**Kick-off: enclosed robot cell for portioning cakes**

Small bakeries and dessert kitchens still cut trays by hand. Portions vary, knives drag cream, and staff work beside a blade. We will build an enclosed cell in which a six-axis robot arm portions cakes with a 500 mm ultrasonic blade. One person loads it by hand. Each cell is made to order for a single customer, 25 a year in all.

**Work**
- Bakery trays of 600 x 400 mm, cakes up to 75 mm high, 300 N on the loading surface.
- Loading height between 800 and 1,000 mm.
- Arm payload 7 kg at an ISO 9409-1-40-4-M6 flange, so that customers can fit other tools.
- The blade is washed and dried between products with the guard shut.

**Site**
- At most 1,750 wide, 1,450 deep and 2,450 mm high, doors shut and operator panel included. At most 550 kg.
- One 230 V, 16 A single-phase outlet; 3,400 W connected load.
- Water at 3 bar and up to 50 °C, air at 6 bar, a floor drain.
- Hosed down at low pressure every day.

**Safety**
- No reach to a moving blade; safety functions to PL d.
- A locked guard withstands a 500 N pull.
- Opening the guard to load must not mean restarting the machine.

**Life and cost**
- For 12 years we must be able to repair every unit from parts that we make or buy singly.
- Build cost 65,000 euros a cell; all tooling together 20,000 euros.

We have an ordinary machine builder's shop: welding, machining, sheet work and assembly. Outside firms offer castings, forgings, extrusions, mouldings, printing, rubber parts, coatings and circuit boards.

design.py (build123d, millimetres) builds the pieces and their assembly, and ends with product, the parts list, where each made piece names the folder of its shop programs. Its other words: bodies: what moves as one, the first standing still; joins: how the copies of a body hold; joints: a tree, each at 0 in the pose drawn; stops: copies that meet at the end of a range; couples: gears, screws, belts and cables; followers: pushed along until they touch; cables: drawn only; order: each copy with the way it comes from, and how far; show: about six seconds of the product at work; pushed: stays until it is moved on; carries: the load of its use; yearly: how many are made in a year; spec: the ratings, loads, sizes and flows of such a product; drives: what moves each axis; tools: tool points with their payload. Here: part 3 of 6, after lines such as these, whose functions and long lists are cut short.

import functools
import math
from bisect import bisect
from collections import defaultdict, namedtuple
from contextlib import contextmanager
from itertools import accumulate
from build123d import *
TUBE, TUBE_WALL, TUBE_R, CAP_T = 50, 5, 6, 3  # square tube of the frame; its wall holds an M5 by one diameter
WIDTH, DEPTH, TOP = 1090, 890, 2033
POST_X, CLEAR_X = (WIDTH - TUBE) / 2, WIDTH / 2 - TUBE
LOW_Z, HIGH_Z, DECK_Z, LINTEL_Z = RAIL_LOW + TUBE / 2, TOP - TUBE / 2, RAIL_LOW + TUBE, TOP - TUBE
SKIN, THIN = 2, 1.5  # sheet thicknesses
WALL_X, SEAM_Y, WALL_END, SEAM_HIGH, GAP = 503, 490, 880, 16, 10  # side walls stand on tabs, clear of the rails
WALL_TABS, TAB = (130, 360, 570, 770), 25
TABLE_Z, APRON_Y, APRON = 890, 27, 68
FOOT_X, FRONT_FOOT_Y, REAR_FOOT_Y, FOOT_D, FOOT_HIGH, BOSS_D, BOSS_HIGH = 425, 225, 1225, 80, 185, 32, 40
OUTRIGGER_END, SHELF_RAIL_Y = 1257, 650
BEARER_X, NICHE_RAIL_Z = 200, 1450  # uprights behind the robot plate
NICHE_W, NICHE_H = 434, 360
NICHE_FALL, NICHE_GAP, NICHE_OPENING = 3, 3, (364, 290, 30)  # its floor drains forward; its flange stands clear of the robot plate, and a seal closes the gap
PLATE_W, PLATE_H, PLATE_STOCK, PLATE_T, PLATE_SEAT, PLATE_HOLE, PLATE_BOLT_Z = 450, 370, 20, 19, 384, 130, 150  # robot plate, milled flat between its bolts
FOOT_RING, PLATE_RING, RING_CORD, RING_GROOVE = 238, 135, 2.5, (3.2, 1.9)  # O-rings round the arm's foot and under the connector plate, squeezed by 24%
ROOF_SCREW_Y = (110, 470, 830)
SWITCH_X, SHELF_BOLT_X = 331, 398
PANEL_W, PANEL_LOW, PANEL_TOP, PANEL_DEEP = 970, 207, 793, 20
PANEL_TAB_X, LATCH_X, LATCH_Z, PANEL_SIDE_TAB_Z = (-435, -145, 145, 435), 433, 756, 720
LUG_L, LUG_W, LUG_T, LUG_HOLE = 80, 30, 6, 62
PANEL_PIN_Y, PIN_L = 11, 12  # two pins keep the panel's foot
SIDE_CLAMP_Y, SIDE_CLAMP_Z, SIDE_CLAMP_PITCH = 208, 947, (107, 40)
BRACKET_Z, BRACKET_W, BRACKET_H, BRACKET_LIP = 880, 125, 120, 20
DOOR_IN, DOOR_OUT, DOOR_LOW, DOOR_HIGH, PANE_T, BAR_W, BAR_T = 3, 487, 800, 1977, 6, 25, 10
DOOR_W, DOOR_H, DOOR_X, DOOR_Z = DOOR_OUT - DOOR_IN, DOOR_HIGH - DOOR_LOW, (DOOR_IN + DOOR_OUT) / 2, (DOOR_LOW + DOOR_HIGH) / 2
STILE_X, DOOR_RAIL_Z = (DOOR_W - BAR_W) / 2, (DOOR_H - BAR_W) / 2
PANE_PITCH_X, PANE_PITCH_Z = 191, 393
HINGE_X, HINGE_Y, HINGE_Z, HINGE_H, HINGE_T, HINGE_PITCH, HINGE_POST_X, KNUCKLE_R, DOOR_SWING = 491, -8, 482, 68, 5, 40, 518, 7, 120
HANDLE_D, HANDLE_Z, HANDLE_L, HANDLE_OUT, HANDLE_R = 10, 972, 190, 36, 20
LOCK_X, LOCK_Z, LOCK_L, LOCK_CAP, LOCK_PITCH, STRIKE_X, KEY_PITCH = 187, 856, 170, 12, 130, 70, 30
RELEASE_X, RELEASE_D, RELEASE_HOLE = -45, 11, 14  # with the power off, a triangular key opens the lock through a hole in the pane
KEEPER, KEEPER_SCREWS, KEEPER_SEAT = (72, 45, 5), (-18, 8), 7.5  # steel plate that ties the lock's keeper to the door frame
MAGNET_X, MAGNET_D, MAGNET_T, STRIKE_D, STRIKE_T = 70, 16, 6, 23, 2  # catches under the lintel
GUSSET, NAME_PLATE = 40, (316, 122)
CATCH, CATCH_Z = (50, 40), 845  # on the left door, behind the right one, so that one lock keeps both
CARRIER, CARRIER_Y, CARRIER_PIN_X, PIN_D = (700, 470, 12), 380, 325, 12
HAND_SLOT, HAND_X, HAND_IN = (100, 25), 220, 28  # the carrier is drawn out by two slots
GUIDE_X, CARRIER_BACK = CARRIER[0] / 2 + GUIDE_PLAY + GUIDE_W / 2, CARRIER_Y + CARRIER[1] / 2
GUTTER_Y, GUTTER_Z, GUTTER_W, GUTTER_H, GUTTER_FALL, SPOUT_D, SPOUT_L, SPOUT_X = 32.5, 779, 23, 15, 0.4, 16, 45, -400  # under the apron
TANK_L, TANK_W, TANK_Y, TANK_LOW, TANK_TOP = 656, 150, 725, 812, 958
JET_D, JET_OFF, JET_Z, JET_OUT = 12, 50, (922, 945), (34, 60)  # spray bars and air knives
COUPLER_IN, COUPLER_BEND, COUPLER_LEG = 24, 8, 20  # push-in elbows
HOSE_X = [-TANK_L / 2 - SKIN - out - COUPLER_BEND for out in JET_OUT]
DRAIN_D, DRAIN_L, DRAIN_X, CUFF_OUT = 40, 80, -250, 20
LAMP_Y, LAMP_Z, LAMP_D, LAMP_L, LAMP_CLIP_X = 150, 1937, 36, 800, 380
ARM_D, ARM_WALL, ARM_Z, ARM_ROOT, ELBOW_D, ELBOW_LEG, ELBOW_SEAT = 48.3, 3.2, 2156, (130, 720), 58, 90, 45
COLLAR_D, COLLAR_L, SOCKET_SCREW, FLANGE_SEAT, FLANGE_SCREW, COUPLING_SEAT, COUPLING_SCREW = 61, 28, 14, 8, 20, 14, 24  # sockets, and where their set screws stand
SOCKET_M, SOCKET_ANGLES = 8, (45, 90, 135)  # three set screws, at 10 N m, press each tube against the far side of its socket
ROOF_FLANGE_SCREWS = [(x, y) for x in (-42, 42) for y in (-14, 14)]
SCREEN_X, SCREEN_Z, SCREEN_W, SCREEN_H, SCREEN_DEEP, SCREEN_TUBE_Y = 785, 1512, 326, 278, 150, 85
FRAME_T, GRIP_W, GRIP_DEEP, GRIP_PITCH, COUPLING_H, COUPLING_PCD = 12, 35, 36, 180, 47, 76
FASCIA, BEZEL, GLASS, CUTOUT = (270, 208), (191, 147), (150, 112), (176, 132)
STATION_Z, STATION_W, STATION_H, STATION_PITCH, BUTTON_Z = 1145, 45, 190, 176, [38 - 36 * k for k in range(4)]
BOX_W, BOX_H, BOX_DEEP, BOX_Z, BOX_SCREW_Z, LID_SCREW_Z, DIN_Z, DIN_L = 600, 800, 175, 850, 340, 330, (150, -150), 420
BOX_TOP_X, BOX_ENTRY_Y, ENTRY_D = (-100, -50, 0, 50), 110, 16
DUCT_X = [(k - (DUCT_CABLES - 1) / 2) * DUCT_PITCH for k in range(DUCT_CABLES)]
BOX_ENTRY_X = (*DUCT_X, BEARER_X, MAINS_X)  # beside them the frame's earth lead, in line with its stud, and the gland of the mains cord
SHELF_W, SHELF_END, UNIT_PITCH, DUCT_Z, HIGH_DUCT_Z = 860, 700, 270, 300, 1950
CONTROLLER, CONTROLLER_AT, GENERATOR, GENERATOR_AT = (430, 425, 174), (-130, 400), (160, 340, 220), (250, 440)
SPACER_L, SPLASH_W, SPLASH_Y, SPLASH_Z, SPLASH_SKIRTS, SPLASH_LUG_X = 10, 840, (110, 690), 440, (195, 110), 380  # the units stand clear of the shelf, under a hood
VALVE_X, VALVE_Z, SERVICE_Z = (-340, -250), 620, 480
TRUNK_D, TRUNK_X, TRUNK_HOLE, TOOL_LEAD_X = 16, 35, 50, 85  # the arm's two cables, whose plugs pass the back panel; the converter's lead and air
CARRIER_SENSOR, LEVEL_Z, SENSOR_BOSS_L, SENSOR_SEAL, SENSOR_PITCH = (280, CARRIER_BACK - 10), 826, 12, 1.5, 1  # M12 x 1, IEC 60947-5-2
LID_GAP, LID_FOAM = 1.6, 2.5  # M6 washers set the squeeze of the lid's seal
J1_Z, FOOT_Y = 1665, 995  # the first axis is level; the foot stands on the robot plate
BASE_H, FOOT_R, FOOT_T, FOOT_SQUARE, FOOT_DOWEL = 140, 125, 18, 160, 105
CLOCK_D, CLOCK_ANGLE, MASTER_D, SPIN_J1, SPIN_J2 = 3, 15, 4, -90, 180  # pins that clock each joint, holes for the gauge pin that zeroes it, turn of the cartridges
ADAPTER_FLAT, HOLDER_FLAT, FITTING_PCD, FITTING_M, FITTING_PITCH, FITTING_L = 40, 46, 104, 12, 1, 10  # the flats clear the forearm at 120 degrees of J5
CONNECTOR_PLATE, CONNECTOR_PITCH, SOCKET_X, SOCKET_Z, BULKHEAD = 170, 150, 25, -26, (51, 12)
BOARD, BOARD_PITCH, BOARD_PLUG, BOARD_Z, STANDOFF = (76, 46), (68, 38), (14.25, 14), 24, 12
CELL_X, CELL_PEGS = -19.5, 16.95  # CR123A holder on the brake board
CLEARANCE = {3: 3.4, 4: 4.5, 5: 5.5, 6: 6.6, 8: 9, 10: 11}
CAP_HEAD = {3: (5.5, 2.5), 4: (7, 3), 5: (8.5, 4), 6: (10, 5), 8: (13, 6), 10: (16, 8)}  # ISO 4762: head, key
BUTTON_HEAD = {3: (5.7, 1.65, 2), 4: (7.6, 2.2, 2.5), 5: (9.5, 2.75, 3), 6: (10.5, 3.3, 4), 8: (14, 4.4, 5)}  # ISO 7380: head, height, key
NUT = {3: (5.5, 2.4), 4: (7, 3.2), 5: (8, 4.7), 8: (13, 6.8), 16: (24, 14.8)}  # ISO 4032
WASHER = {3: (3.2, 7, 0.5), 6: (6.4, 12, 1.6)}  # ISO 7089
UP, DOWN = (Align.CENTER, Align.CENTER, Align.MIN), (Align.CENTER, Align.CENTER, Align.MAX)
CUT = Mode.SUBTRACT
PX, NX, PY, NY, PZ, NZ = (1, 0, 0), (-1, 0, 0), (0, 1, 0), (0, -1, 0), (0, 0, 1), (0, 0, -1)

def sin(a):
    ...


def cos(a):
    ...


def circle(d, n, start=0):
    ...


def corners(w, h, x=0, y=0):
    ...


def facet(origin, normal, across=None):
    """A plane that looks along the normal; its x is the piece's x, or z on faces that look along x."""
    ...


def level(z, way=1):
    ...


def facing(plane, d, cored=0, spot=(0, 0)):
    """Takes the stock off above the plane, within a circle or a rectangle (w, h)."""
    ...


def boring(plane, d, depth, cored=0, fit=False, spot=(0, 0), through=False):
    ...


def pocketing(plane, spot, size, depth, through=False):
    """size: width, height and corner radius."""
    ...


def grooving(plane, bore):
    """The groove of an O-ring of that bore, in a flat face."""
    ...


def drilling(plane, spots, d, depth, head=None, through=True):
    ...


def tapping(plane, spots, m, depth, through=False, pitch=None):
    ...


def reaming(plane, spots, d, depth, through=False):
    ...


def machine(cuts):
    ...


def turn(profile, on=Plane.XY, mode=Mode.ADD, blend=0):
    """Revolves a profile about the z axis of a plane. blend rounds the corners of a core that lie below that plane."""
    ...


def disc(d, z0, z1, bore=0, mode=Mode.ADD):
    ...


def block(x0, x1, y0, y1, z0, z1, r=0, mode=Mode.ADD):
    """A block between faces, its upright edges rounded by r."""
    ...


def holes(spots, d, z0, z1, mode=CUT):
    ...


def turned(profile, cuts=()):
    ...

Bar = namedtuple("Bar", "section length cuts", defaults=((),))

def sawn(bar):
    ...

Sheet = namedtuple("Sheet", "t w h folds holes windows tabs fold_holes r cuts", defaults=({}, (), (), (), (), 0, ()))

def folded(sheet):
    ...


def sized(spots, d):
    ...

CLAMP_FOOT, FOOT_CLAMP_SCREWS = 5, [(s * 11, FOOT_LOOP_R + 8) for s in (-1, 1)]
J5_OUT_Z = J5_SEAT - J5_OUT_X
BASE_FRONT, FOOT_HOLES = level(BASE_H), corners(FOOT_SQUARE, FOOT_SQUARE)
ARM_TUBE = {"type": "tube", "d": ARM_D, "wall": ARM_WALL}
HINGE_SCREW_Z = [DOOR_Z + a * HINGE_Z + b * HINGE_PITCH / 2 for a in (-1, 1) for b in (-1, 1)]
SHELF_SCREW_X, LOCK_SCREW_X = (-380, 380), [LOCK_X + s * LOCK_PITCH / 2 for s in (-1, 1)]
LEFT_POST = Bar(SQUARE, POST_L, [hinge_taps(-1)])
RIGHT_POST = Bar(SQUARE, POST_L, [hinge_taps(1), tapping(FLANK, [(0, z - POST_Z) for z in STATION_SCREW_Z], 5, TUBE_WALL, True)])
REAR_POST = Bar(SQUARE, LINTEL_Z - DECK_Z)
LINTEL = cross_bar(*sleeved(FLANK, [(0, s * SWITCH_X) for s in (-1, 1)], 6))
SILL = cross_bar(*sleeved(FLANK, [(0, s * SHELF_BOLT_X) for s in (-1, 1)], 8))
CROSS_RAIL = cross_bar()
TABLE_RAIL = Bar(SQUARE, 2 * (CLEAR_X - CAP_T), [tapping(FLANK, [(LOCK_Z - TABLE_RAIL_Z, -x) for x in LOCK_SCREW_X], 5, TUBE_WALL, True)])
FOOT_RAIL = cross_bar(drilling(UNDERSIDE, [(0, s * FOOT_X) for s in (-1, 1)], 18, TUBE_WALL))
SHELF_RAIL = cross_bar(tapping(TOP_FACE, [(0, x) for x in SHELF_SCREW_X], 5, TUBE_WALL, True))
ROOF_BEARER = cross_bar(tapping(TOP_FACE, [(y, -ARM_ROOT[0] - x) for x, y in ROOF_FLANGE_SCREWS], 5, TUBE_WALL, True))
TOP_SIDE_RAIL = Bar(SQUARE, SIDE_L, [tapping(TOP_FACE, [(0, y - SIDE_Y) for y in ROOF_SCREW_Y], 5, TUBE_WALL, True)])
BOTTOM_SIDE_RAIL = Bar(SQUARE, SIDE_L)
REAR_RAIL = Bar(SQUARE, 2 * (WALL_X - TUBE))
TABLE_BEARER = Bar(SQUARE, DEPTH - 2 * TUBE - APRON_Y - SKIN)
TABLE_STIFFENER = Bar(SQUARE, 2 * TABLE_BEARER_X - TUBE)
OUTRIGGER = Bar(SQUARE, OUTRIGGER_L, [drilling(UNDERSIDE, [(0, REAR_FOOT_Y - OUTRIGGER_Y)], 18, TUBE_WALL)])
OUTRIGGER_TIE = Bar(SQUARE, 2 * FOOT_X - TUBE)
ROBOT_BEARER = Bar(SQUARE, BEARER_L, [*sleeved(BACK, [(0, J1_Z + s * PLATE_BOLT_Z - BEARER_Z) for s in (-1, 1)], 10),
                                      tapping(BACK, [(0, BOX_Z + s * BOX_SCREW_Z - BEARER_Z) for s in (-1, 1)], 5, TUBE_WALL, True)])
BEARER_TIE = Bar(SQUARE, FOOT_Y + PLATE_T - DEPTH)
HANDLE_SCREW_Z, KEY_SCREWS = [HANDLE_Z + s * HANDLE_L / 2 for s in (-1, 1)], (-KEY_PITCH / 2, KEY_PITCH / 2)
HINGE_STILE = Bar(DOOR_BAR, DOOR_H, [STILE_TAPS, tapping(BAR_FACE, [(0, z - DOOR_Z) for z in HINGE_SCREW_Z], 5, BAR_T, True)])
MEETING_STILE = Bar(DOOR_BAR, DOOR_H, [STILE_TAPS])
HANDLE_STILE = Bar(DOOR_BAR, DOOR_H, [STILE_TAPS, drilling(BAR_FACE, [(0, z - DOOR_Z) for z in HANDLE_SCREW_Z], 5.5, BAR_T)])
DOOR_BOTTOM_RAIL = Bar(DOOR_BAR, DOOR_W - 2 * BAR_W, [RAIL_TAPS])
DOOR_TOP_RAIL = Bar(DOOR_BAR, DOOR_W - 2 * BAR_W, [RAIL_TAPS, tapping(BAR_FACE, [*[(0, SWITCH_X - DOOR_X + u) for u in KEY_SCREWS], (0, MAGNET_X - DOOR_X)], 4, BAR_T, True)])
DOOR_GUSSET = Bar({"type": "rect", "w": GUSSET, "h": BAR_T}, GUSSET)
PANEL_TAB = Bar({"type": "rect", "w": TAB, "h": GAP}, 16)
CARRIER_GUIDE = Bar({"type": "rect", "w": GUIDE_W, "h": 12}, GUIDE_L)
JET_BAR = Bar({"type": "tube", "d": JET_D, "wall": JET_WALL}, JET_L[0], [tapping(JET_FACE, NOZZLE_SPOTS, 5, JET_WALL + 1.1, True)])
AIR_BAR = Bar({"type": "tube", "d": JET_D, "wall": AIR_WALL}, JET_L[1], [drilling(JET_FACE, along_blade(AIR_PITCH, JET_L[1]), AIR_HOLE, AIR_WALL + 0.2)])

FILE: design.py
DRAIN_PIPE = Bar({"type": "tube", "d": DRAIN_D, "wall": 2}, DRAIN_L)
GUTTER_SPOUT = Bar({"type": "tube", "d": SPOUT_D, "wall": 1.5}, SPOUT_L)
ARM_REACH = math.dist(ARM_ROOT, (SCREEN_X, SCREEN_TUBE_Y))
ROOF_Z, SCREEN_TOP = TOP + THIN, SCREEN_Z + SCREEN_H / 2
ARM_TURN = math.degrees(math.atan2(SCREEN_TUBE_Y - ARM_ROOT[1], SCREEN_X - ARM_ROOT[0]))
ARM_RISER = Bar(ARM_TUBE, ARM_Z - ELBOW_SEAT - ROOF_Z - FLANGE_SEAT)
ARM_BOOM = Bar(ARM_TUBE, ARM_REACH - 2 * ELBOW_SEAT)
ARM_DROP = Bar(ARM_TUBE, ARM_Z - ELBOW_SEAT - SCREEN_TOP - COUPLING_SEAT)


def grip_outline(inset):
    r = 13 - inset
    arc = [(GRIP_W - 13 + r * cos(a), 13 + r * sin(a)) for a in range(-90, 1, 10)]
    return [(round(x, 2), round(y, 2)) for x, y in ((inset, inset), *arc, (GRIP_W - inset, GRIP_DEEP - inset), (inset, GRIP_DEEP - inset))]


GRIP_SCREW_Y = FRAME_T + 7
SCREEN_GRIP = Bar({"type": "polygon", "outline": grip_outline(0), "holes": [grip_outline(3)]}, SCREEN_H,
                  [drilling(facet((GRIP_W, GRIP_SCREW_Y, 0), PX), [(s * GRIP_PITCH / 2, 0) for s in (-1, 1)], 10.5, 3),
                   drilling(facet((3, GRIP_SCREW_Y, 0), PX), [(s * GRIP_PITCH / 2, 0) for s in (-1, 1)], 5.5, 3)])

# ================================================================ sheet
WALL_H, WALL_Z = LINTEL_Z - DECK_Z - GAP, (LINTEL_Z + DECK_Z + GAP) / 2
SIDE_CLAMP_HOLES = corners(*SIDE_CLAMP_PITCH, SIDE_CLAMP_Y, SIDE_CLAMP_Z)
STATION_ENTRY, SPARE_ENTRY = (110, 760), (217, 1932)  # where the button cable passes the right wall; a closed grommet in the left one

def side_wall(side, y0, y1):
    """A section of the left (-1) or right (1) wall, seen from outside, with the standing seam folded out."""
    mid = (y0 + y1) / 2
    spots = [*sized(SIDE_CLAMP_HOLES, 5.5), (*(STATION_ENTRY if side > 0 else SPARE_ENTRY), ENTRY_D)]
    return Sheet(SKIN, y1 - y0, WALL_H, {(0 if (y1 == SEAM_Y) == (side > 0) else 2): SEAM_HIGH}, [(side * (y - mid), z - WALL_Z, d) for y, z, d in spots if y0 < y < y1],
                 tabs=[(side * (y - mid), -WALL_H / 2, TAB, 2 * GAP, 0) for y in WALL_TABS if y0 < y < y1])


LEFT_FRONT_WALL, LEFT_REAR_WALL = side_wall(-1, TUBE, SEAM_Y), side_wall(-1, SEAM_Y, WALL_END)
RIGHT_FRONT_WALL, RIGHT_REAR_WALL = side_wall(1, TUBE, SEAM_Y), side_wall(1, SEAM_Y, WALL_END)
REAR_WALL_Y, REAR_WALL_Z, HIGH_DUCT_X = DEPTH - TUBE, (TABLE_Z + SKIN + LINTEL_Z) / 2, (-280, -310, 280)
REAR_WALL = Sheet(SKIN, 2 * WALL_X, LINTEL_Z - TABLE_Z - SKIN, holes=[(x, HIGH_DUCT_Z - REAR_WALL_Z, ENTRY_D) for x in HIGH_DUCT_X], windows=[(0, J1_Z - REAR_WALL_Z, NICHE_W - 2 * SKIN, NICHE_H - 2 * SKIN, SKIN)])
NICHE_DEEP = FOOT_Y - NICHE_GAP - SKIN - REAR_WALL_Y
NICHE_HOOD = Sheet(SKIN, NICHE_W, NICHE_DEEP, dict.fromkeys((0, 2), NICHE_H))
NICHE_FLOOR = Sheet(SKIN, NICHE_W - 2 * SKIN, (NICHE_DEEP - SKIN * sin(NICHE_FALL)) / cos(NICHE_FALL))
NICHE_FLANGE = Sheet(SKIN, NICHE_W, NICHE_H, windows=[(0, 0, *NICHE_OPENING)], r=SKIN)
BACK_LOW, BACK_TOP = DECK_Z + TUBE + 3, TABLE_Z - TUBE
BACK_ENTRIES = [*[(x, DUCT_Z) for x in DUCT_X], *[(x, SERVICE_Z) for x in (*VALVE_X, -TOOL_LEAD_X, TOOL_LEAD_X)]]
TRUNK_ENTRIES = [(s * TRUNK_X, SERVICE_Z) for s in (-1, 1)]
BACK_Z = (BACK_LOW + BACK_TOP) / 2
VALVE_SCREWS = [(x, VALVE_Z + s * 18) for x in VALVE_X for s in (-1, 1)]
BACK_PANEL = Sheet(SKIN, 2 * WALL_X - 30, BACK_TOP - BACK_LOW, holes=[(x, z - BACK_Z, d) for x, z, d in (*sized(BACK_ENTRIES, ENTRY_D), *sized(TRUNK_ENTRIES, TRUNK_HOLE), *sized(VALVE_SCREWS, 5.5))])
ROOF_SCREWS, LAMP_SCREWS = [(s * POST_X, y) for s in (-1, 1) for y in ROOF_SCREW_Y], [(s * LAMP_CLIP_X, LAMP_Y) for s in (-1, 1)]
ROOF = Sheet(THIN, WIDTH - 8, DEPTH - 8, r=3, holes=[(x, y - DEPTH / 2, d) for x, y, d in (
    *sized(ROOF_SCREWS + LAMP_SCREWS, 6), *[(ARM_ROOT[0] + x, ARM_ROOT[1] + y, 6) for x, y in ROOF_FLANGE_SCREWS])])
TABLE_DEEP, PIN_SPOTS = REAR_WALL_Y - APRON_Y, [(s * CARRIER_PIN_X, CARRIER_BACK + PIN_D / 2) for s in (-1, 1)]
TABLE_Y, HOSE_SPOTS = APRON_Y + TABLE_DEEP / 2, [(x, TANK_Y + s * JET_OFF) for x in HOSE_X for s in (-1, 1)]
TABLE = Sheet(SKIN, 2 * WALL_X, TABLE_DEEP, {1: (APRON, 2 * CLEAR_X - 4)},  # drawn from below
              [(x, TABLE_Y - y, d) for x, y, d in (*sized(HOSE_SPOTS, ENTRY_D), (*CARRIER_SENSOR, 12.5), *sized(PIN_SPOTS, 5.5))],
              [(0, TABLE_Y - TANK_Y, TANK_L + 2 * SKIN + 0.2, TANK_W + 0.2, 0), *[(s * (CLEAR_X + 19), TABLE_Y - TUBE + 19, 40, 40, 2) for s in (-1, 1)]],
              fold_holes=[(1, -x, TABLE_Z + SKIN - LOCK_Z, 6) for x in LOCK_SCREW_X])
TANK = Sheet(SKIN, TANK_L, TANK_W - SKIN, {3: TANK_TOP - TANK_LOW}, [(DRAIN_X, SKIN / 2, DRAIN_D - 4)])
TANK_BACK = Sheet(SKIN, TANK_L, TANK_TOP - TANK_LOW)
TANK_Z = (TANK_TOP + TANK_LOW) / 2
JET_SPOTS = [(s * JET_OFF, z - TANK_Z) for z in JET_Z for s in (-1, 1)]
TANK_END = Sheet(SKIN, TANK_W, TANK_TOP - TANK_LOW, holes=[(0, LEVEL_Z - TANK_Z, 12.5)], r=2)
TANK_INLET_END = TANK_END._replace(holes=sized(JET_SPOTS, JET_D + 0.2))
GUTTER = Sheet(THIN, 2 * CLEAR_X - 0.3, GUTTER_W, dict.fromkeys((1, 3), GUTTER_H), cuts=[drilling(level(THIN), [(SPOUT_X, 0)], SPOUT_D - 3, THIN)])
PANEL_Z = (PANEL_LOW + PANEL_TOP) / 2
LOWER_PANEL = Sheet(THIN, PANEL_W, PANEL_TOP - PANEL_LOW, dict.fromkeys(range(4), PANEL_DEEP), [(s * LATCH_X, PANEL_Z - LATCH_Z, 7) for s in (-1, 1)],
                    fold_holes=[(1, x, PANEL_PIN_Y, 7.5) for x in PANEL_TAB_X[::3]])
SHELF_Y = (TUBE + SHELF_END) / 2
UNIT_SCREWS = [*corners(CONTROLLER[0] + 24, UNIT_PITCH, *CONTROLLER_AT), *corners(GENERATOR[0] + 24, UNIT_PITCH, *GENERATOR_AT)]
SHELF = Sheet(SKIN, SHELF_W, SHELF_END - TUBE, {1: 42, 3: 30}, [(x, SHELF_Y - y, d) for x, y, d in (*sized(UNIT_SCREWS, 5.5), *[(x, SHELF_RAIL_Y, 6) for x in SHELF_SCREW_X])],  # drawn from below
              fold_holes=[(1, s * SHELF_BOLT_X, TUBE / 2 + SKIN, 9) for s in (-1, 1)])
SHELF_TOP = DECK_Z + SKIN
SPLASH_HOOD = Sheet(THIN, SPLASH_W, SPLASH_Y[1] - SPLASH_Y[0], {**dict.fromkeys((0, 2), SPLASH_Z - SHELF_TOP), **dict(zip((1, 3), SPLASH_SKIRTS))},  # drawn from below; air and cables pass under its skirts
                    fold_holes=[(1, s * SPLASH_LUG_X, SPLASH_Z - SHELF_TOP - LUG_HOLE, 7) for s in (-1, 1)])
SIDE_BRACKET = Sheet(SKIN, BRACKET_W, BRACKET_H, {0: BRACKET_LIP})
DOOR_CATCH = Sheet(5, *CATCH, r=3)
KEEPER_X, KEEPER_Z = DOOR_IN + BAR_W + KEEPER[0] / 2, DOOR_LOW + BAR_W + KEEPER[1] / 2
KEEPER_PLATE = Sheet(KEEPER[2], *KEEPER[:2], r=2, cuts=[tapping(level(KEEPER[2]), [(STRIKE_X + u - KEEPER_X, KEEPER_Z - LOCK_Z) for u in KEEPER_SCREWS], 5, KEEPER[2], True)])
TUBE_CAP = Sheet(CAP_T, TUBE, TUBE, r=TUBE_R)
LUG = Sheet(LUG_T, LUG_L, LUG_W, r=2, cuts=[tapping(level(LUG_T), [(LUG_HOLE - LUG_L / 2, 0)], 6, LUG_T, True)])
NAME_PLATE_SHEET = Sheet(1, *NAME_PLATE, windows=[(-NAME_PLATE[0] / 2, NAME_PLATE[1] / 2, 2 * GUSSET + 2, 2 * GUSSET + 2, 2)])
COUPLING_SCREWS = circle(COUPLING_PCD, 4, 45)
COUPLING_UP = SCREEN_DEEP - SCREEN_TUBE_Y
CASE_DEEP = SCREEN_DEEP - FRAME_T


def end_plate(t, w, deep, spots=()):
    """Closes one end of a folded channel, welded all along. Its +y is the open front; spots are (x, distance from the back, d)."""
    return Sheet(t, w, deep, holes=[(x, y - deep / 2, d) for x, y, d in spots], tabs=[(0, deep / 4, w, deep / 2, 0)], r=2 * t)


SCREEN_CASE = Sheet(SKIN, SCREEN_W, SCREEN_H - 2 * SKIN, dict.fromkeys((0, 2), CASE_DEEP), fold_holes=[(side, s * GRIP_PITCH / 2, SCREEN_DEEP - GRIP_SCREW_Y, 5.5) for side in (0, 2) for s in (-1, 1)])
SCREEN_CASE_TOP = end_plate(SKIN, SCREEN_W, CASE_DEEP, [(0, COUPLING_UP, ENTRY_D), *[(x, COUPLING_UP + y, 5.5) for x, y in COUPLING_SCREWS]])
SCREEN_CASE_FLOOR = end_plate(SKIN, SCREEN_W, CASE_DEEP)
SCREEN_PLATE = Sheet(3, FASCIA[0] - 0.6, FASCIA[1] - 0.6, windows=[(0, 0, CUTOUT[0] + 1, CUTOUT[1] + 1, 2)], r=6.5)
BOX_SCREWS, LID_LUG_X, LID_LUG_Z = corners(2 * BEARER_X, 2 * BOX_SCREW_Z), (BOX_W - LUG_W) / 2 - THIN, (BOX_H - LUG_W) / 2 - THIN
# Place and turn of the lugs for the lid's screws. Those in the middle of each side keep the lid from bowing off its seal
LID_LUGS = [*[(x, y, math.copysign(90, -y)) for x, y in corners(2 * LID_LUG_X, 2 * LID_SCREW_Z)], *[lug for s in (-1, 1) for lug in ((s * LID_LUG_X, 0, 90), (0, s * LID_LUG_Z, 0))]]
LID_SCREWS = [(x, y) for x, y, _ in LID_LUGS]
DIN_SCREWS, ISOLATOR_Z = [(s * (DIN_L / 2 - 10), z) for z in DIN_Z for s in (-1, 1)], 250
ELECTRICAL_BOX = Sheet(THIN, BOX_W, BOX_H - 2 * THIN, dict.fromkeys((0, 2), BOX_DEEP), sized(BOX_SCREWS, 6),  # its y points down
                       fold_holes=[(0, u - ISOLATOR_Z, 90, d) for u, d in ((-35, 5.5), (0, 24), (35, 5.5))])
BOX_TOP_SHEET, BOX_FLOOR_SHEET = (end_plate(THIN, BOX_W, BOX_DEEP, [(x, BOX_ENTRY_Y, ENTRY_D) for x in entries]) for entries in (BOX_TOP_X, BOX_ENTRY_X))
BOX_LID = Sheet(THIN, BOX_W + 10, BOX_H + 10, dict.fromkeys(range(4), 16), sized(LID_SCREWS, 7))
BACKPLATE = Sheet(SKIN, 430, 720, holes=[*sized(BOX_SCREWS, 6), *sized(DIN_SCREWS, 4.5)], r=5)
CONNECTOR_SCREWS, BOARD_SCREWS = circle(CONNECTOR_PITCH, 6), corners(*BOARD_PITCH, 0, BOARD_Z)
SOCKETS, BULKHEADS = [(s * SOCKET_X, SOCKET_Z) for s in (-1, 1)], [(s * BULKHEAD[0], BULKHEAD[1]) for s in (1, -1)]
SOCKET_SCREWS = [spot for socket in SOCKETS for spot in corners(38, 38, *socket)]
CONNECTOR_SHEET = Sheet(3, CONNECTOR_PLATE, CONNECTOR_PLATE, holes=[*sized(CONNECTOR_SCREWS, 5.5), *sized(SOCKETS, 36.4)], r=CONNECTOR_PLATE / 2,
                        cuts=[tapping(level(3), SOCKET_SCREWS + BOARD_SCREWS, 3, 3, True), tapping(level(3), FOOT_CLAMP_SCREWS, 4, 3, True), tapping(level(3), BULKHEADS, FITTING_M, 3, True, FITTING_PITCH)])

# ================================================================ milled, routed, turned and bent pieces of the cabinet
PANE_SCREWS = [*[(k * PANE_PITCH_X, s * DOOR_RAIL_Z) for s in (-1, 1) for k in (-1, 0, 1)], *[(s * STILE_X, k * PANE_PITCH_Z) for s in (-1, 1) for k in (-1, 0, 1)]]


def pane_cuts(side):
    face = level(PANE_T)  # holes are oversize, for the pane to grow
    cuts = [drilling(face, PANE_SCREWS, 8, PANE_T), drilling(face, [(side * STILE_X, z - DOOR_Z) for z in HINGE_SCREW_Z], 10, PANE_T)]
    return cuts + [drilling(face, [(-STILE_X, z - DOOR_Z) for z in HANDLE_SCREW_Z], 12, PANE_T), drilling(face, [(LOCK_X + RELEASE_X - DOOR_X, LOCK_Z - DOOR_Z)], RELEASE_HOLE, PANE_T)] * (side > 0)


def slab(size, r, cuts):
    with BuildPart() as piece:
        block(-size[0] / 2, size[0] / 2, -size[1] / 2, size[1] / 2, 0, size[2], r)
        machine(cuts)
    return piece.part


PANE, PANE_R, CARRIER_R = (DOOR_W, DOOR_H, PANE_T), 3, 12
CARRIER_CUTS = [pocketing(level(CARRIER[2]), (s * HAND_X, HAND_IN - CARRIER[1] / 2), (*HAND_SLOT, HAND_SLOT[1] / 2 - 0.1), CARRIER[2], True) for s in (-1, 1)]
ROBOT_PLATE, PLATE_R, PLATE_BOLTS = (PLATE_W, PLATE_H, PLATE_STOCK), 10, corners(2 * BEARER_X, 2 * PLATE_BOLT_Z)
ROBOT_PLATE_CUTS = [boring(level(PLATE_STOCK), PLATE_HOLE, PLATE_STOCK, through=True), tapping(level(PLATE_STOCK), PLATE_BOLTS, 10, PLATE_STOCK, True), facing(level(PLATE_T), (PLATE_SEAT, PLATE_H)),
                    drilling(level(PLATE_T), FOOT_HOLES, CLEARANCE[8], PLATE_T), reaming(level(PLATE_T), [(FOOT_DOWEL, 0), (-FOOT_DOWEL, 0)], 8, 11),
                    grooving(level(0, -1), PLATE_RING), tapping(level(0, -1), CONNECTOR_SCREWS, 5, 8)]
SPIGOT, SPIGOT_L, SPIGOT_R = (SCREEN_W - 2 * SKIN - 0.6, SCREEN_H - 2 * SKIN - 0.6), 14, 6
SCREEN_FRAME_CUTS = [pocketing(level(0), (0, 0), (*FASCIA, 6.5), 3), pocketing(level(-3), (0, 0), (FASCIA[0] - 16, FASCIA[1] - 16, 10.5), FRAME_T + SPIGOT_L - 3, True),
                     *[tapping(facet((s * SPIGOT[0] / 2, 0, -GRIP_SCREW_Y), (s, 0, 0), PY), [(u * GRIP_PITCH / 2, 0) for u in (-1, 1)], 5, 10) for s in (-1, 1)]]
FOOT_BOSS = [(0, 0), (BOSS_D / 2, 0, 0.5), (BOSS_D / 2, -BOSS_HIGH / 2), (13, -BOSS_HIGH), (0, -BOSS_HIGH)]
FOOT_BOSS_CUTS = [tapping(level(0), [(0, 0)], 16, BOSS_HIGH, True)]
SENSOR_BOSS = [(0, 0), (12, 0, 0.5), (12, SENSOR_BOSS_L, 1), (0, SENSOR_BOSS_L)]
SENSOR_BOSS_CUTS = [tapping(level(SENSOR_BOSS_L), [(0, 0)], 12, SENSOR_BOSS_L, True, SENSOR_PITCH)]
CARRIER_PIN = [(0, 0), (PIN_D / 2, 0, 0.3), (PIN_D / 2, 11, 2), (0, 11)]


def make_left_pane():
    return slab(PANE, PANE_R, pane_cuts(-1))


def make_right_pane():
    return slab(PANE, PANE_R, pane_cuts(1))


def make_carrier():
    return slab(CARRIER, CARRIER_R, CARRIER_CUTS)


def make_robot_plate():
    return slab(ROBOT_PLATE, PLATE_R, ROBOT_PLATE_CUTS)


def make_screen_frame():
    with BuildPart() as frame:
        block(-SCREEN_W / 2, SCREEN_W / 2, -SCREEN_H / 2, SCREEN_H / 2, -FRAME_T, 0, SKIN)
        block(-SPIGOT[0] / 2, SPIGOT[0] / 2, -SPIGOT[1] / 2, SPIGOT[1] / 2, -FRAME_T - SPIGOT_L, -FRAME_T, SPIGOT_R)
        machine(SCREEN_FRAME_CUTS)
    return frame.part


def make_foot_boss():
    return turned(FOOT_BOSS, FOOT_BOSS_CUTS)


def make_sensor_boss():
    return turned(SENSOR_BOSS, SENSOR_BOSS_CUTS)


def make_carrier_pin():
    return turned(CARRIER_PIN)


HANDLE_LEG, HANDLE_TAP = HANDLE_OUT + PANE_T, 10  # the legs pass through the pane and stand on the stile
HANDLE_CUTS = [tapping(level(0, -1), [(-HANDLE_L / 2, 0), (HANDLE_L / 2, 0)], 5, HANDLE_TAP)]


def make_door_handle():
    with BuildPart() as handle:
        with BuildLine(Plane.XZ) as path:
            FilletPolyline((-HANDLE_L / 2, 0), (-HANDLE_L / 2, HANDLE_LEG), (HANDLE_L / 2, HANDLE_LEG), (HANDLE_L / 2, 0), radius=HANDLE_R)
        with BuildSketch(), Locations((-HANDLE_L / 2, 0)):
            Circle(HANDLE_D / 2)
        sweep(path=path.line)
        machine(HANDLE_CUTS)
    return handle.part


def make_brake_board():
    with BuildPart() as board:
        block(-BOARD[0] / 2, BOARD[0] / 2, -BOARD[1] / 2, BOARD[1] / 2, 0, 1.6)
        holes(corners(*BOARD_PITCH) + [(CELL_X, s * CELL_PEGS / 2) for s in (-1, 1)], 3.2, 0, 1.6)
    return board.part


def make_left_post():
    return sawn(LEFT_POST)


def make_right_post():
    return sawn(RIGHT_POST)


def make_sill():
    return sawn(SILL)


def make_bottom_side_rail():
    return sawn(BOTTOM_SIDE_RAIL)


def make_foot_rail():
    return sawn(FOOT_RAIL)


def make_shelf_rail():
    return sawn(SHELF_RAIL)


def make_cross_rail():
    return sawn(CROSS_RAIL)


def make_rear_post():
    return sawn(REAR_POST)


def make_rear_rail():
    return sawn(REAR_RAIL)


def make_table_rail():
    return sawn(TABLE_RAIL)


def make_table_bearer():
    return sawn(TABLE_BEARER)


def make_table_stiffener():
    return sawn(TABLE_STIFFENER)


def make_table():
    return folded(TABLE)


def make_carrier_guide():
    return sawn(CARRIER_GUIDE)


def make_tank():
    return folded(TANK)


def make_tank_back():
    return folded(TANK_BACK)


def make_drain_pipe():
    return sawn(DRAIN_PIPE)


def make_tank_end():
    return folded(TANK_END)


def make_tank_inlet_end():
    return folded(TANK_INLET_END)


def make_jet_bar():
    return sawn(JET_BAR)


def make_air_bar():
    return sawn(AIR_BAR)


def make_gutter():
    return folded(GUTTER)


def make_gutter_spout():
    return sawn(GUTTER_SPOUT)


def make_rear_wall():
    return folded(REAR_WALL)


def make_niche_hood():
    return folded(NICHE_HOOD)


def make_niche_floor():
    return folded(NICHE_FLOOR)


def make_niche_flange():
    return folded(NICHE_FLANGE)


def make_top_side_rail():
    return sawn(TOP_SIDE_RAIL)


def make_lintel():
    return sawn(LINTEL)


def make_roof_bearer():
    return sawn(ROOF_BEARER)


def make_outrigger():
    return sawn(OUTRIGGER)


def make_outrigger_tie():
    return sawn(OUTRIGGER_TIE)


def make_robot_bearer():
    return sawn(ROBOT_BEARER)


def make_bearer_tie():
    return sawn(BEARER_TIE)


def make_tube_cap():
    return folded(TUBE_CAP)


def make_lug():
    return folded(LUG)


def make_panel_tab():
    return sawn(PANEL_TAB)


def make_side_bracket():
    return folded(SIDE_BRACKET)


def make_back_panel():
    return folded(BACK_PANEL)


def make_left_front_wall():
    return folded(LEFT_FRONT_WALL)


def make_left_rear_wall():
    return folded(LEFT_REAR_WALL)


def make_right_front_wall():
    return folded(RIGHT_FRONT_WALL)


def make_right_rear_wall():
    return folded(RIGHT_REAR_WALL)


def make_connector_plate():
    return folded(CONNECTOR_SHEET)


def make_shelf():
    return folded(SHELF)


def make_splash_hood():
    return folded(SPLASH_HOOD)


def make_box_top():
    return folded(BOX_TOP_SHEET)


def make_box_floor():
    return folded(BOX_FLOOR_SHEET)


def make_electrical_box():
    return folded(ELECTRICAL_BOX)


def make_backplate():
    return folded(BACKPLATE)


def make_box_lid():
    return folded(BOX_LID)


def make_roof():
    return folded(ROOF)


def make_arm_riser():
    return sawn(ARM_RISER)


def make_arm_boom():
    return sawn(ARM_BOOM)


def make_arm_drop():
    return sawn(ARM_DROP)


def make_screen_case():
    return folded(SCREEN_CASE)


def make_screen_case_top():
    return folded(SCREEN_CASE_TOP)


def make_screen_case_floor():
    return folded(SCREEN_CASE_FLOOR)


def make_screen_plate():
    return folded(SCREEN_PLATE)


def make_screen_grip():
    return sawn(SCREEN_GRIP)


def make_lower_panel():
    return folded(LOWER_PANEL)


def make_hinge_stile():
    return sawn(HINGE_STILE)


def make_meeting_stile():
    return sawn(MEETING_STILE)


def make_door_bottom_rail():
    return sawn(DOOR_BOTTOM_RAIL)


def make_door_top_rail():
    return sawn(DOOR_TOP_RAIL)


def make_door_gusset():
    return sawn(DOOR_GUSSET)


def make_door_catch():
    return folded(DOOR_CATCH)


def make_keeper_plate():
    return folded(KEEPER_PLATE)


def make_name_plate():
    return folded(NAME_PLATE_SHEET)


def make_handle_stile():
    return sawn(HANDLE_STILE)


# ================================================================ bought parts
def key_socket(af, z0, z1):
    with BuildSketch(Plane.XY.offset(z0)) as socket:
        RegularPolygon(af / 2, 6, major_radius=False)
    extrude(socket.sketch, amount=z1 - z0, dir=PZ, mode=CUT)


def make_cap_screw(m, length):
    head, key = CAP_HEAD[m]
    with BuildPart() as screw:
        turn([(0, -length), (m / 2, -length), (m / 2, 0), (head / 2, 0), (head / 2, m, m / 10), (0, m)])
        key_socket(key, 0.45 * m, m)
    return screw.part


def make_button_screw(m, length):
    head, high, key = BUTTON_HEAD[m]
    with BuildPart() as screw:
        turn([(0, -length), (m / 2, -length), (m / 2, 0), (head / 2, 0), (head / 2, 0.15 * high), (0.45 * head, 0.4 * high), (0.6 * key + 0.3, high), (0, high)])
        key_socket(key, 0.4 * high, high)
    return screw.part


def make_set_screw(m, length):
    with BuildPart() as screw:
        turn([(0, -length), (m / 2, -length, m / 10), (m / 2, 0), (0, 0)])
        key_socket(m / 2, -0.4 * m, 0)
    return screw.part


def make_nut(m):
    af, high = NUT[m]
    with BuildPart() as nut:
        with BuildSketch():
            RegularPolygon(af / 2, 6, major_radius=False)
            Circle(m / 2, mode=CUT)
        extrude(amount=high)
    return nut.part


def make_washer(m):
    return make_sleeve(*WASHER[m])


def make_sleeve(bore, d, length):
    with BuildPart() as sleeve:
        disc(d, 0, length, bore)
    return sleeve.part


def make_pin(d, length):
    return turned([(0, 0), (d / 2, 0, d / 10), (d / 2, length, d / 10), (0, length)])


def diamond_pin(d, length, shank, tight, tip):
    r, seat, head = d / 2, (d + tight) / 2, d / 2 - 0.005
    waist, reach = r * 5 / 8, r + 0.2
    with BuildPart() as pin:  # its free end is relieved toward the round dowel or pilot, so that it only stops the piece from turning
        turn([(0, 0), (seat, 0, d / 10), (seat, shank), (head, shank), (head, length, d / 10), (0, length)])
        with BuildSketch(Plane.XY.offset(shank)) as relief:
            Circle(r + 1)
            Polygon((-waist, 0), (-tip / 2, -reach), (tip / 2, -reach), (waist, 0), (tip / 2, reach), (-tip / 2, reach), align=None, mode=CUT)
        extrude(relief.sketch, amount=length - shank, mode=CUT)
    return pin.part


def make_diamond_dowel():
    return diamond_pin(8, 20, shank=11, tight=0.03, tip=2)


def make_flange_diamond_pin():
    return diamond_pin(6, 12, shank=6, tight=0.016, tip=0.8)  # for the pin hole of ISO 9409-1-40-4-M6


def make_spring_pin(length):
    with BuildPart() as pin:  # ISO 8752, as driven in
        turn([(CLOCK_D / 2 - 0.6, -length), (CLOCK_D / 2, -length, 0.3), (CLOCK_D / 2, 0, 0.3), (CLOCK_D / 2 - 0.6, 0)])
        block(-0.18, 0.18, -CLOCK_D, 0, -length, 0, mode=CUT)
    return pin.part


def make_stack_stud():
    return turned([(0, -24), (6, -24, 1), (6, 0, 1), (0, 0)])


def make_pane_screw():
    with BuildPart() as screw:
        turn([(0, -16), (2.5, -16), (2.5, 0), (8, 0), (8, 3), (6, 5.5), (3.5, 6.5), (0, 6.5)])
        key_socket(4, 3, 6.5)
    return screw.part


def make_panel_latch():
    with BuildPart() as latch:
        block(-31, 31, -9, 9, 0, 7, 8.9)
        fillet(latch.edges().group_by(Axis.Z)[-1], 2)
        disc(6, -PANEL_DEEP - LUG_T - 3, 0)
    return latch.part


def make_levelling_foot():
    with BuildPart() as foot:
        turn([(0, 0), (FOOT_D / 2, 0), (FOOT_D / 2, 8, 2), (16, 19), (13, 28), (0, 28)])
    return foot.part


def make_foot_stem():
    with BuildPart() as stem:
        turn([(0, 28), (8, 28), (8, FOOT_HIGH, 1.5), (0, FOOT_HIGH)])
        with BuildSketch(Plane.XY.offset(28)):
            RegularPolygon(8.5, 6, major_radius=False)
        extrude(amount=10)
    return stem.part


def hinge_holes(x):
    with Locations(*[facet((x, -HINGE_Y, s * HINGE_PITCH / 2), PY) for s in (-1, 1)]):
        Cylinder(CLEARANCE[5] / 2, 2 * HINGE_T, mode=CUT)


def make_hinge_fixed_leaf():
    """About the pin, for the right door."""
    with BuildPart() as leaf:
        block(0, HINGE_POST_X - HINGE_X + 14, -HINGE_Y - HINGE_T, -HINGE_Y, -HINGE_H / 2, HINGE_H / 2)
        disc(2 * KNUCKLE_R, -HINGE_H / 2, HINGE_H / 2)
        block(-10, 16.5, -10, 10, -HINGE_H / 6 - 0.1, HINGE_H / 6 + 0.1, mode=CUT)
        disc(6, -HINGE_H / 2, HINGE_H / 2)
        hinge_holes(HINGE_POST_X - HINGE_X)
    return leaf.part

def make_hinge_door_leaf():
    x = DOOR_X + STILE_X - HINGE_X
    with BuildPart() as leaf:
        block(x - 13, -KNUCKLE_R - 1.5, -HINGE_Y - HINGE_T, -HINGE_Y, -HINGE_H / 2, HINGE_H / 2)
        block(-10, -2, -HINGE_Y - HINGE_T, KNUCKLE_R - 0.5, -HINGE_H / 6, HINGE_H / 6)
        disc(2 * KNUCKLE_R, -HINGE_H / 6, HINGE_H / 6)
        with Locations(Rot(0, 0, -DOOR_SWING) * Pos(10, -HINGE_Y / 2, 0)):  # the nose that stops the open door on the post
            Box(12, -HINGE_Y, HINGE_H / 3)
        disc(6.1, -HINGE_H / 2, HINGE_H / 2, mode=CUT)
        hinge_holes(x)
    return leaf.part


def make_side_clamp():
    w, h = SIDE_CLAMP_PITCH
    with BuildPart() as clamp:  # for a trolley or guard that docks at the side
        block(-w / 2 - 12, w / 2 + 12, -h / 2 - 10, h / 2 + 10, 0, 6, 6)
        holes(corners(w, h), 5, 0, 6)
        for y in (-9, 9):
            block(-40, 30, y - 2, y + 2, 6, 36, 1)
        block(-15, 95, -6, 6, 26, 40, 5)  # lever
        block(-78, -10, -17, 17, 18, 24, 12)  # U-bolt
        block(-72, -42, -11, 11, 18, 24, 8, CUT)
        for x, z, long in ((-22, 21, 44), (12, 30, 28)):
            with Locations(facet((x, 0, z), PY)):
                Cylinder(6, long)
    return clamp.part


def make_door_switch():
    with BuildPart() as switch:  # origin: the screw, on the lintel's back
        block(-25, 25, -70, 12, 0, 18, 3)
        block(-25, 25, -70, -TUBE / 2 - 1, -22.5, 0, 3)
        holes([(0, 0)], 6, 0, 14)
    return switch.part


def make_switch_key():
    with BuildPart() as key:
        block(-25, 25, -24, 10, 0, 10, 3)
        holes([(u, 0) for u in KEY_SCREWS], 4.5, 0, 10)
        holes([(u, 0) for u in KEY_SCREWS], 8, 7, 10)
    return key.part


LOCK_END, CAP_SCREWS = facet((LOCK_L / 2, 0, 9.5), PX), [(0, -12), (0, 12)]


def make_guard_lock():
    with BuildPart() as lock:  # its bolt, drawn in, leaves by the end that faces the key
        block(-LOCK_L / 2, LOCK_L / 2, -20, 20, 0, 19, 4)
        block(-LOCK_L / 2 + 28, LOCK_L / 2 - 28, -14, 14, 18, 19, 2, CUT)
        holes([(s * LOCK_PITCH / 2, 0) for s in (-1, 1)], 5.5, 0, 19)
        holes([(s * LOCK_PITCH / 2, 0) for s in (-1, 1)], 10, 10, 19)
        machine([drilling(LOCK_END, CAP_SCREWS, 3, 8)])
        with BuildSketch(Plane.XY.offset(11)) as release, Locations((RELEASE_X, 0)):  # its sunk triangular spindle
            Circle(RELEASE_D / 2)
            RegularPolygon(3.5, 3, rotation=90, mode=CUT)
        extrude(release.sketch, amount=8, dir=PZ, mode=CUT)
    return lock.part


def make_guard_lock_cap():
    with BuildPart() as cap:  # over its terminals
        block(LOCK_L / 2, LOCK_L / 2 + LOCK_CAP, -18, 18, 0, 19, 2)
        machine([drilling(LOCK_END.offset(LOCK_CAP), CAP_SCREWS, CLEARANCE[3], LOCK_CAP, (6, 2))])
    return cap.part


def make_door_magnet():
    return turned([(0, -LUG_T), (3, -LUG_T, 0.5), (3, 0), (MAGNET_D / 2, 0), (MAGNET_D / 2, MAGNET_T, 0.5), (0, MAGNET_T)])


def make_magnet_strike():
    return turned([(0, -8), (2, -8, 0.4), (2, 0), (STRIKE_D / 2, 0), (STRIKE_D / 2, STRIKE_T, 0.5), (0, STRIKE_T)])


def make_lock_key():
    with BuildPart() as key:
        block(-28, 30, -9, 9, 0, 14, 3)
        holes([(u, 0) for u in KEEPER_SCREWS], CLEARANCE[5], 0, 14)
        holes([(u, 0) for u in KEEPER_SCREWS], 10, KEEPER_SEAT, 14)
        with Locations(facet((30, 0, 7), PX)):  # takes the 6 mm bolt
            Cylinder(4.5, 11, align=DOWN, mode=CUT)
    return key.part


def make_lamp():
    return turned([(0, -LAMP_L / 2), (LAMP_D / 2, -LAMP_L / 2, 2), (LAMP_D / 2, LAMP_L / 2, 2), (0, LAMP_L / 2)])


def make_lamp_clip():
    with BuildPart() as clip:
        disc(LAMP_D + 8, -12, 12)
        block(-7, 7, 0, TOP - LAMP_Z, -12, 12)
        disc(LAMP_D - 0.04, -12, 12, mode=CUT)
        block(-9, 9, -30, 0, -12, 12, mode=CUT)
        with Locations(facet((0, TOP - LAMP_Z, 0), PY)):
            Cylinder(2.5, 12, align=DOWN, mode=CUT)
    return clip.part


ARM_BORE = ARM_D + 0.2  # support arm system for 48 mm tube


def set_screw_seats(way, far):
    """Where the set screws of a socket bear on its tube, so far along that way; all stand on the +y side."""
    outward = [Vector(way).cross(Vector(PY)) * cos(a) + Vector(PY) * sin(a) for a in SOCKET_ANGLES]
    return [Plane(Vector(way) * far + out * ARM_D / 2, way, out) for out in outward]


def set_screw_holes(way, far):
    with Locations(*set_screw_seats(way, far)):
        Cylinder(SOCKET_M / 2, 20, mode=CUT)


def make_arm_elbow():
    """One leg along -z, the other along +x."""
    r, bend = ELBOW_D / 2, 34
    with BuildPart() as elbow:
        with BuildLine(Plane.XZ) as path:
            FilletPolyline((0, -ELBOW_LEG), (0, 0), (ELBOW_LEG, 0), radius=bend)
        with BuildSketch(Plane.XY.offset(-ELBOW_LEG)):
            Circle(r)
            Circle(ARM_D / 2 - ARM_WALL, mode=CUT)
        sweep(path=path.line)
        for way in (NZ, PX):
            with Locations(facet(Vector(way) * ELBOW_LEG, way)):
                Cylinder(COLLAR_D / 2, COLLAR_L, align=DOWN)
                Cylinder(ARM_BORE / 2, ELBOW_LEG - ELBOW_SEAT, align=DOWN, mode=CUT)
            set_screw_holes(way, ELBOW_LEG - SOCKET_SCREW)
    return elbow.part


def make_roof_flange():
    with BuildPart() as flange:
        turn([(20, 0), (56, 0), (56, 8, 1), (33, 8), (33, 30, 1), (ARM_BORE / 2, 30), (ARM_BORE / 2, FLANGE_SEAT), (20, FLANGE_SEAT)])
        holes(ROOF_FLANGE_SCREWS, 5.5, 0, 8)
        block(-4, 4, 0, 60, 0, 7, mode=CUT)  # cable entry
        set_screw_holes(PZ, FLANGE_SCREW)
    return flange.part


def make_screen_coupling():
    with BuildPart() as coupling:
        turn([(15, 0), (45, 0), (45, 5, 1), (32.5, 5), (32.5, 30), (31, 40), (28, COUPLING_H), (ARM_BORE / 2, COUPLING_H), (ARM_BORE / 2, COUPLING_SEAT), (15, COUPLING_SEAT)])
        for angle in range(22, 360, 45):  # ribs
            with BuildSketch(Plane.XZ.rotated((0, 0, angle))) as rib:
                Polygon((29, 4), (43, 4), (36, 30), (29, 42), align=None)
            extrude(rib.sketch, amount=2, both=True)
        holes(COUPLING_SCREWS, 5.5, 0, 5)
        set_screw_holes(PZ, COUPLING_SCREW)
    return coupling.part


TOUCH_DEEP, TOUCH_CLAMP_X = 32, 78


def make_touchscreen():
    with BuildPart() as screen:
        block(-BEZEL[0] / 2, BEZEL[0] / 2, -BEZEL[1] / 2, BEZEL[1] / 2, 0, 5, 4)
        block(-GLASS[0] / 2, GLASS[0] / 2, -GLASS[1] / 2, GLASS[1] / 2, 2, 5, mode=CUT)
        block(-CUTOUT[0] / 2, CUTOUT[0] / 2, -CUTOUT[1] / 2, CUTOUT[1] / 2, -TOUCH_DEEP, 0, 2)
        holes([(s * TOUCH_CLAMP_X, 0) for s in (-1, 1)], 4, -TOUCH_DEEP, 10 - TOUCH_DEEP)
    return screen.part


def make_touchscreen_glass():
    return slab((*GLASS, 2), 0, ())


def make_screen_clamp():
    with BuildPart() as clamp:  # origin: its screw, on the touchscreen's back
        block(-8, 20, -25, 25, 0, 4)
        block(14, 20, -25, 25, 3 - TOUCH_DEEP, 0)
        holes([(0, 0)], 4.5, 0, 4)
    return clamp.part


def make_button_box():
    with BuildPart() as box:  # origin: the middle of its front; z looks at the operator
        block(-STATION_W / 2, STATION_W / 2, -STATION_H / 2, STATION_H / 2, -50, -6, 4)
        block(-STATION_W / 2 + 3, STATION_W / 2 - 3, -STATION_H / 2 + 7, STATION_H / 2 - 20, -47, -6, 2, CUT)
        for s in (-1, 1):
            block(-STATION_W / 2 + 1, STATION_W / 2 - 1, s * STATION_PITCH / 2 - 5.5, s * STATION_PITCH / 2 + 5.5, -47, -19)
        with Locations(*[facet((0, s * STATION_PITCH / 2, -TUBE / 2), PX) for s in (-1, 1)]):
            Cylinder(2.75, STATION_W, mode=CUT)
        with Locations(facet((0, -STATION_H / 2, -34), NY)):  # gland
            Cylinder(8, 30, align=UP)
    return box.part


def make_button_box_lid():
    with BuildPart() as lid:
        block(-STATION_W / 2, STATION_W / 2, -STATION_H / 2, STATION_H / 2, -6, 0, 4)
        holes([(0, z) for z in BUTTON_Z], 22, -6, 0)
    return lid.part


BUTTON_DEEP = 43  # with contact blocks


def make_push_button():
    return turned([(0, -BUTTON_DEEP), (11, -BUTTON_DEEP), (11, 0), (14.5, 0), (14.5, 9, 1.5), (11.5, 9), (11.5, 13, 1), (0, 13)])


def make_emergency_stop():
    return turned([(0, -BUTTON_DEEP), (11, -BUTTON_DEEP), (11, 0), (15, 0), (15, 12, 1), (10, 12), (10, 22), (20, 22), (20, 31), (16, 35), (8, 37.5), (0, 38)])


def make_unit(size):
    """A drive unit or generator: a vented case on two mounting strips."""
    w, d, h = size
    with BuildPart() as unit:
        block(-w / 2, w / 2, -d / 2, d / 2, 0, h, 4)
        block(-w / 2 - 22, w / 2 + 22, -d / 2 + 10, d / 2 - 10, 0, 3)
        holes(corners(w + 24, UNIT_PITCH), 5.5, 0, 3)
        with Locations((0, -d / 2, h / 2)), GridLocations(14, 0, int(w // 20), 1):
            Box(6, 4, 0.6 * h, mode=CUT)
    return unit.part


def make_din_rail():
    with BuildPart() as rail:  # EN 60715 TH35 x 7.5
        block(-DIN_L / 2, DIN_L / 2, -13.5, 13.5, 0, 7.5)
        block(-DIN_L / 2, DIN_L / 2, -17.5, 17.5, 6.5, 7.5)
        block(-DIN_L / 2, DIN_L / 2, -12.5, 12.5, 1, 7.5, mode=CUT)
        holes([(x, 0) for x, _ in DIN_SCREWS[:2]], 5, 0, 1)
    return rail.part


# Control gear on the rails: width, height, depth, rail, places along it
GEAR = {"Breaker": (36, 86, 70, 0, (170,)), "Mains filter": (50, 100, 70, 0, (110,)), "Contactor": (45, 78, 86, 0, (40, -15)), "Power supply": (60, 124, 115, 0, (-100,)),
        "Branch breaker": (41, 124, 115, 0, (-165,)), "Safety relay": (45, 100, 114, 1, (85, 135)), "PLC": (150, 90, 83, 1, (-20,)), "Router": (40, 100, 90, 1, (-140,)), "Earth terminal": (24, 60, 50, 1, (180,))}


def make_rail_device(name):
    w, h, d = GEAR[name][:3]
    with BuildPart() as device:
        block(-w / 2, w / 2, -h / 2, h / 2, 4, d - 16)
        block(-w / 2, w / 2, -22.5, 22.5, d - 16, d)
        block(-w / 2, w / 2, -17.5, 17.5, 6.5, 7.5, mode=CUT)  # takes the rail's lips
        block(-w / 2, w / 2, -16.9, 16.9, 4, 7, mode=CUT)
        for s in (-1, 1):  # frees the two sprung catches
            for y in (15.5, 19.7):
                block(-w / 2, w / 2, s * y - 1, s * y + 1, 4, 22, mode=CUT)
    return device.part


def make_isolator():
    with BuildPart() as switch:
        block(-50, 50, -38, 38, 0, 62, 6)
        disc(56, 62, 68)
        block(-28, 28, -6, 6, 68, 88, 4)
        holes([(-35, 0), (35, 0)], 5, 0, 12)
    return switch.part


def make_valve():
    with BuildPart() as valve:
        block(-25, 25, -30, 30, 0, 44, 3)
        block(-16, 16, -18, 18, 44, 86, 5)  # coil
        holes([(0, -18), (0, 18)], 5, 0, 12)
    return valve.part


def make_crush_sleeve(m):
    return turned([(CLEARANCE[m] / 2, 0), (m / 2 + 3, 0, 0.3), (m / 2 + 3, TUBE - TUBE_WALL), (CLEARANCE[m] / 2, TUBE - TUBE_WALL)])


def make_cable_bush():
    return turned([(5, 1), (8, 1), (8, 2), (6.65, 2), (6.65, J5_OUT_Z, 0.5), (5, J5_OUT_Z)])


def make_proximity_sensor():
    return turned([(0, 0.2 - SKIN), (6, 0.2 - SKIN), (6, SENSOR_BOSS_L + SENSOR_SEAL), (9, SENSOR_BOSS_L + SENSOR_SEAL), (9, 40, 2), (0, 40)])


def make_earth_stud():
    with BuildPart() as stud:
        turn([(0, 0), (7, 0), (7, 3), (3, 3), (3, 16, 0.5), (0, 16)])
        with BuildSketch(Plane.XY.offset(3)):
            RegularPolygon(5, 6, major_radius=False)
        extrude(amount=7)
    return stud.part


def make_spacer():
    return make_sleeve(5.3, 14, SPACER_L)


def make_pane_sleeve():
    return make_sleeve(5.3, 8, PANE_T)


def make_latch_sleeve():
    return make_sleeve(7, 14, PANEL_DEEP - THIN)


def make_bonded_seal():
    return make_sleeve(12.7, 18, SENSOR_SEAL)  # its inner lip isn't drawn


def make_tube_coupler():
    """An elbow: the tube ends at the origin, and the hose leaves along +x."""
    with BuildPart() as elbow:
        turn([(0, COUPLER_BEND + 8), (8, COUPLER_BEND + 8, 3), (8, 2), (10, 0), (10, -COUPLER_IN, 1), (0, -COUPLER_IN)])
        with Locations(facet((0, 0, COUPLER_BEND), PX)):
            Cylinder(7, COUPLER_LEG, align=UP)
            Cylinder(3, COUPLER_LEG, align=UP, mode=CUT)
        disc(6, 0, COUPLER_BEND + 3, mode=CUT)
        disc(JET_D, -COUPLER_IN, 0, mode=CUT)
    return elbow.part


def make_fan_nozzle():
    with BuildPart() as nozzle:
        turn([(0, -3.5), (2.5, -3.5), (2.5, 0), (3, 0), (3, 7, 1), (0, 7)])
        with BuildSketch():
            RegularPolygon(3.5, 6, major_radius=False)
        extrude(amount=4)
        disc(2, -3.5, 4.5, mode=CUT)
        disc(0.8, 4.5, 7, mode=CUT)
        block(-0.5, 0.5, -4, 4, 5.5, 7, mode=CUT)  # the slit that spreads the fan along the bar
    return nozzle.part


def make_hose_cuff(d):
    r = d / 2
    return turned([(r, -30), (r + 3, -30), (r + 3, -22), (r + 4, -22), (r + 4, -10), (r + 3, -10), (r + 3, CUFF_OUT, 2), (r - 2, CUFF_OUT), (r - 2, 0), (r, 0)])


def make_lid_seal():
    with BuildPart() as strip:  # as sold, before it is squeezed
        for grown, mode in ((1.5, Mode.ADD), (-6.5, CUT)):
            block(-BOX_W / 2 - grown, BOX_W / 2 + grown, -BOX_H / 2 - grown, BOX_H / 2 + grown, 0, LID_FOAM, mode=mode)
    return strip.part


def make_standoff():
    with BuildPart() as post:
        with BuildSketch():
            RegularPolygon(2.75, 6, major_radius=False)
        extrude(amount=STANDOFF)
        disc(3, -5, 0)
        disc(3, STANDOFF - 7, STANDOFF, mode=CUT)
    return post.part


def make_o_ring(bore):
    with BuildPart() as ring:
        Torus((bore + RING_CORD) / 2, RING_CORD / 2)
    return ring.part


def make_niche_seal():
    w, h, r = NICHE_OPENING
    with BuildPart() as seal:  # as sold; its foot is squeezed by a fifth between flange and plate
        for grown, z0, z1, mode in ((4, -0.7, NICHE_GAP, Mode.ADD), (0, NICHE_GAP, NICHE_GAP + SKIN, Mode.ADD), (6, NICHE_GAP + SKIN, NICHE_GAP + SKIN + 2, Mode.ADD), (-5, -1, 10, CUT)):
            block(-w / 2 - grown, w / 2 + grown, -h / 2 - grown, h / 2 + grown, z0, z1, r + grown, mode)
    return seal.part


def make_grommet(t):  # its membrane, which closes on the cable, isn't drawn
    return turned([(5, -2), (8.5, -2, 0.8), (8.5, 0), (ENTRY_D / 2, 0), (ENTRY_D / 2, t), (10.5, t), (10.5, t + 2, 0.5), (5, t + 2)])


def make_split_grommet():
    r, bore = TRUNK_HOLE / 2, TRUNK_D / 2
    return turned([(bore, -3), (r + 1, -3, 0.8), (r + 1, 0), (r, 0), (r, SKIN), (r + 4, SKIN), (r + 4, SKIN + 3, 0.5), (bore, SKIN + 3)])


def make_cable_gland():
    with BuildPart() as gland:
        turn([(5, -24), (9.5, -24, 2), (9.5, 0), (ENTRY_D / 2, 0), (ENTRY_D / 2, 8, 0.5), (5, 8)])
        with BuildSketch(Plane.XY.offset(-4), Plane.XY.offset(-16)):
            RegularPolygon(11, 6, major_radius=False)
            Circle(9, mode=CUT)
        extrude(amount=4)
    return gland.part


def make_gland_nut():
    with BuildPart() as nut:
        with BuildSketch():
            RegularPolygon(11, 6, major_radius=False)
            Circle(ENTRY_D / 2, mode=CUT)
        extrude(amount=5)
    return nut.part


def make_arm_socket():
    with BuildPart() as socket:
        block(-24, 24, -24, 24, 0, 4, 4)
        disc(36, -12, 22)
        disc(29, 8, 22, mode=CUT)
        block(-2, 2, 12, 15, 8, 22)  # key
        holes(corners(38, 38), 3.4, 0, 4)
    return socket.part


# ================================================================ where every copy stands, in the order of assembly
AT, BODIES, JOINS, STEPS = defaultdict(list), defaultdict(list), [], [[]]


def xyz(v):
    return [round(c, 3) + 0 for c in Vector(v)]


def point(frame, *p):
    return xyz((frame * Pos(*p)).position)
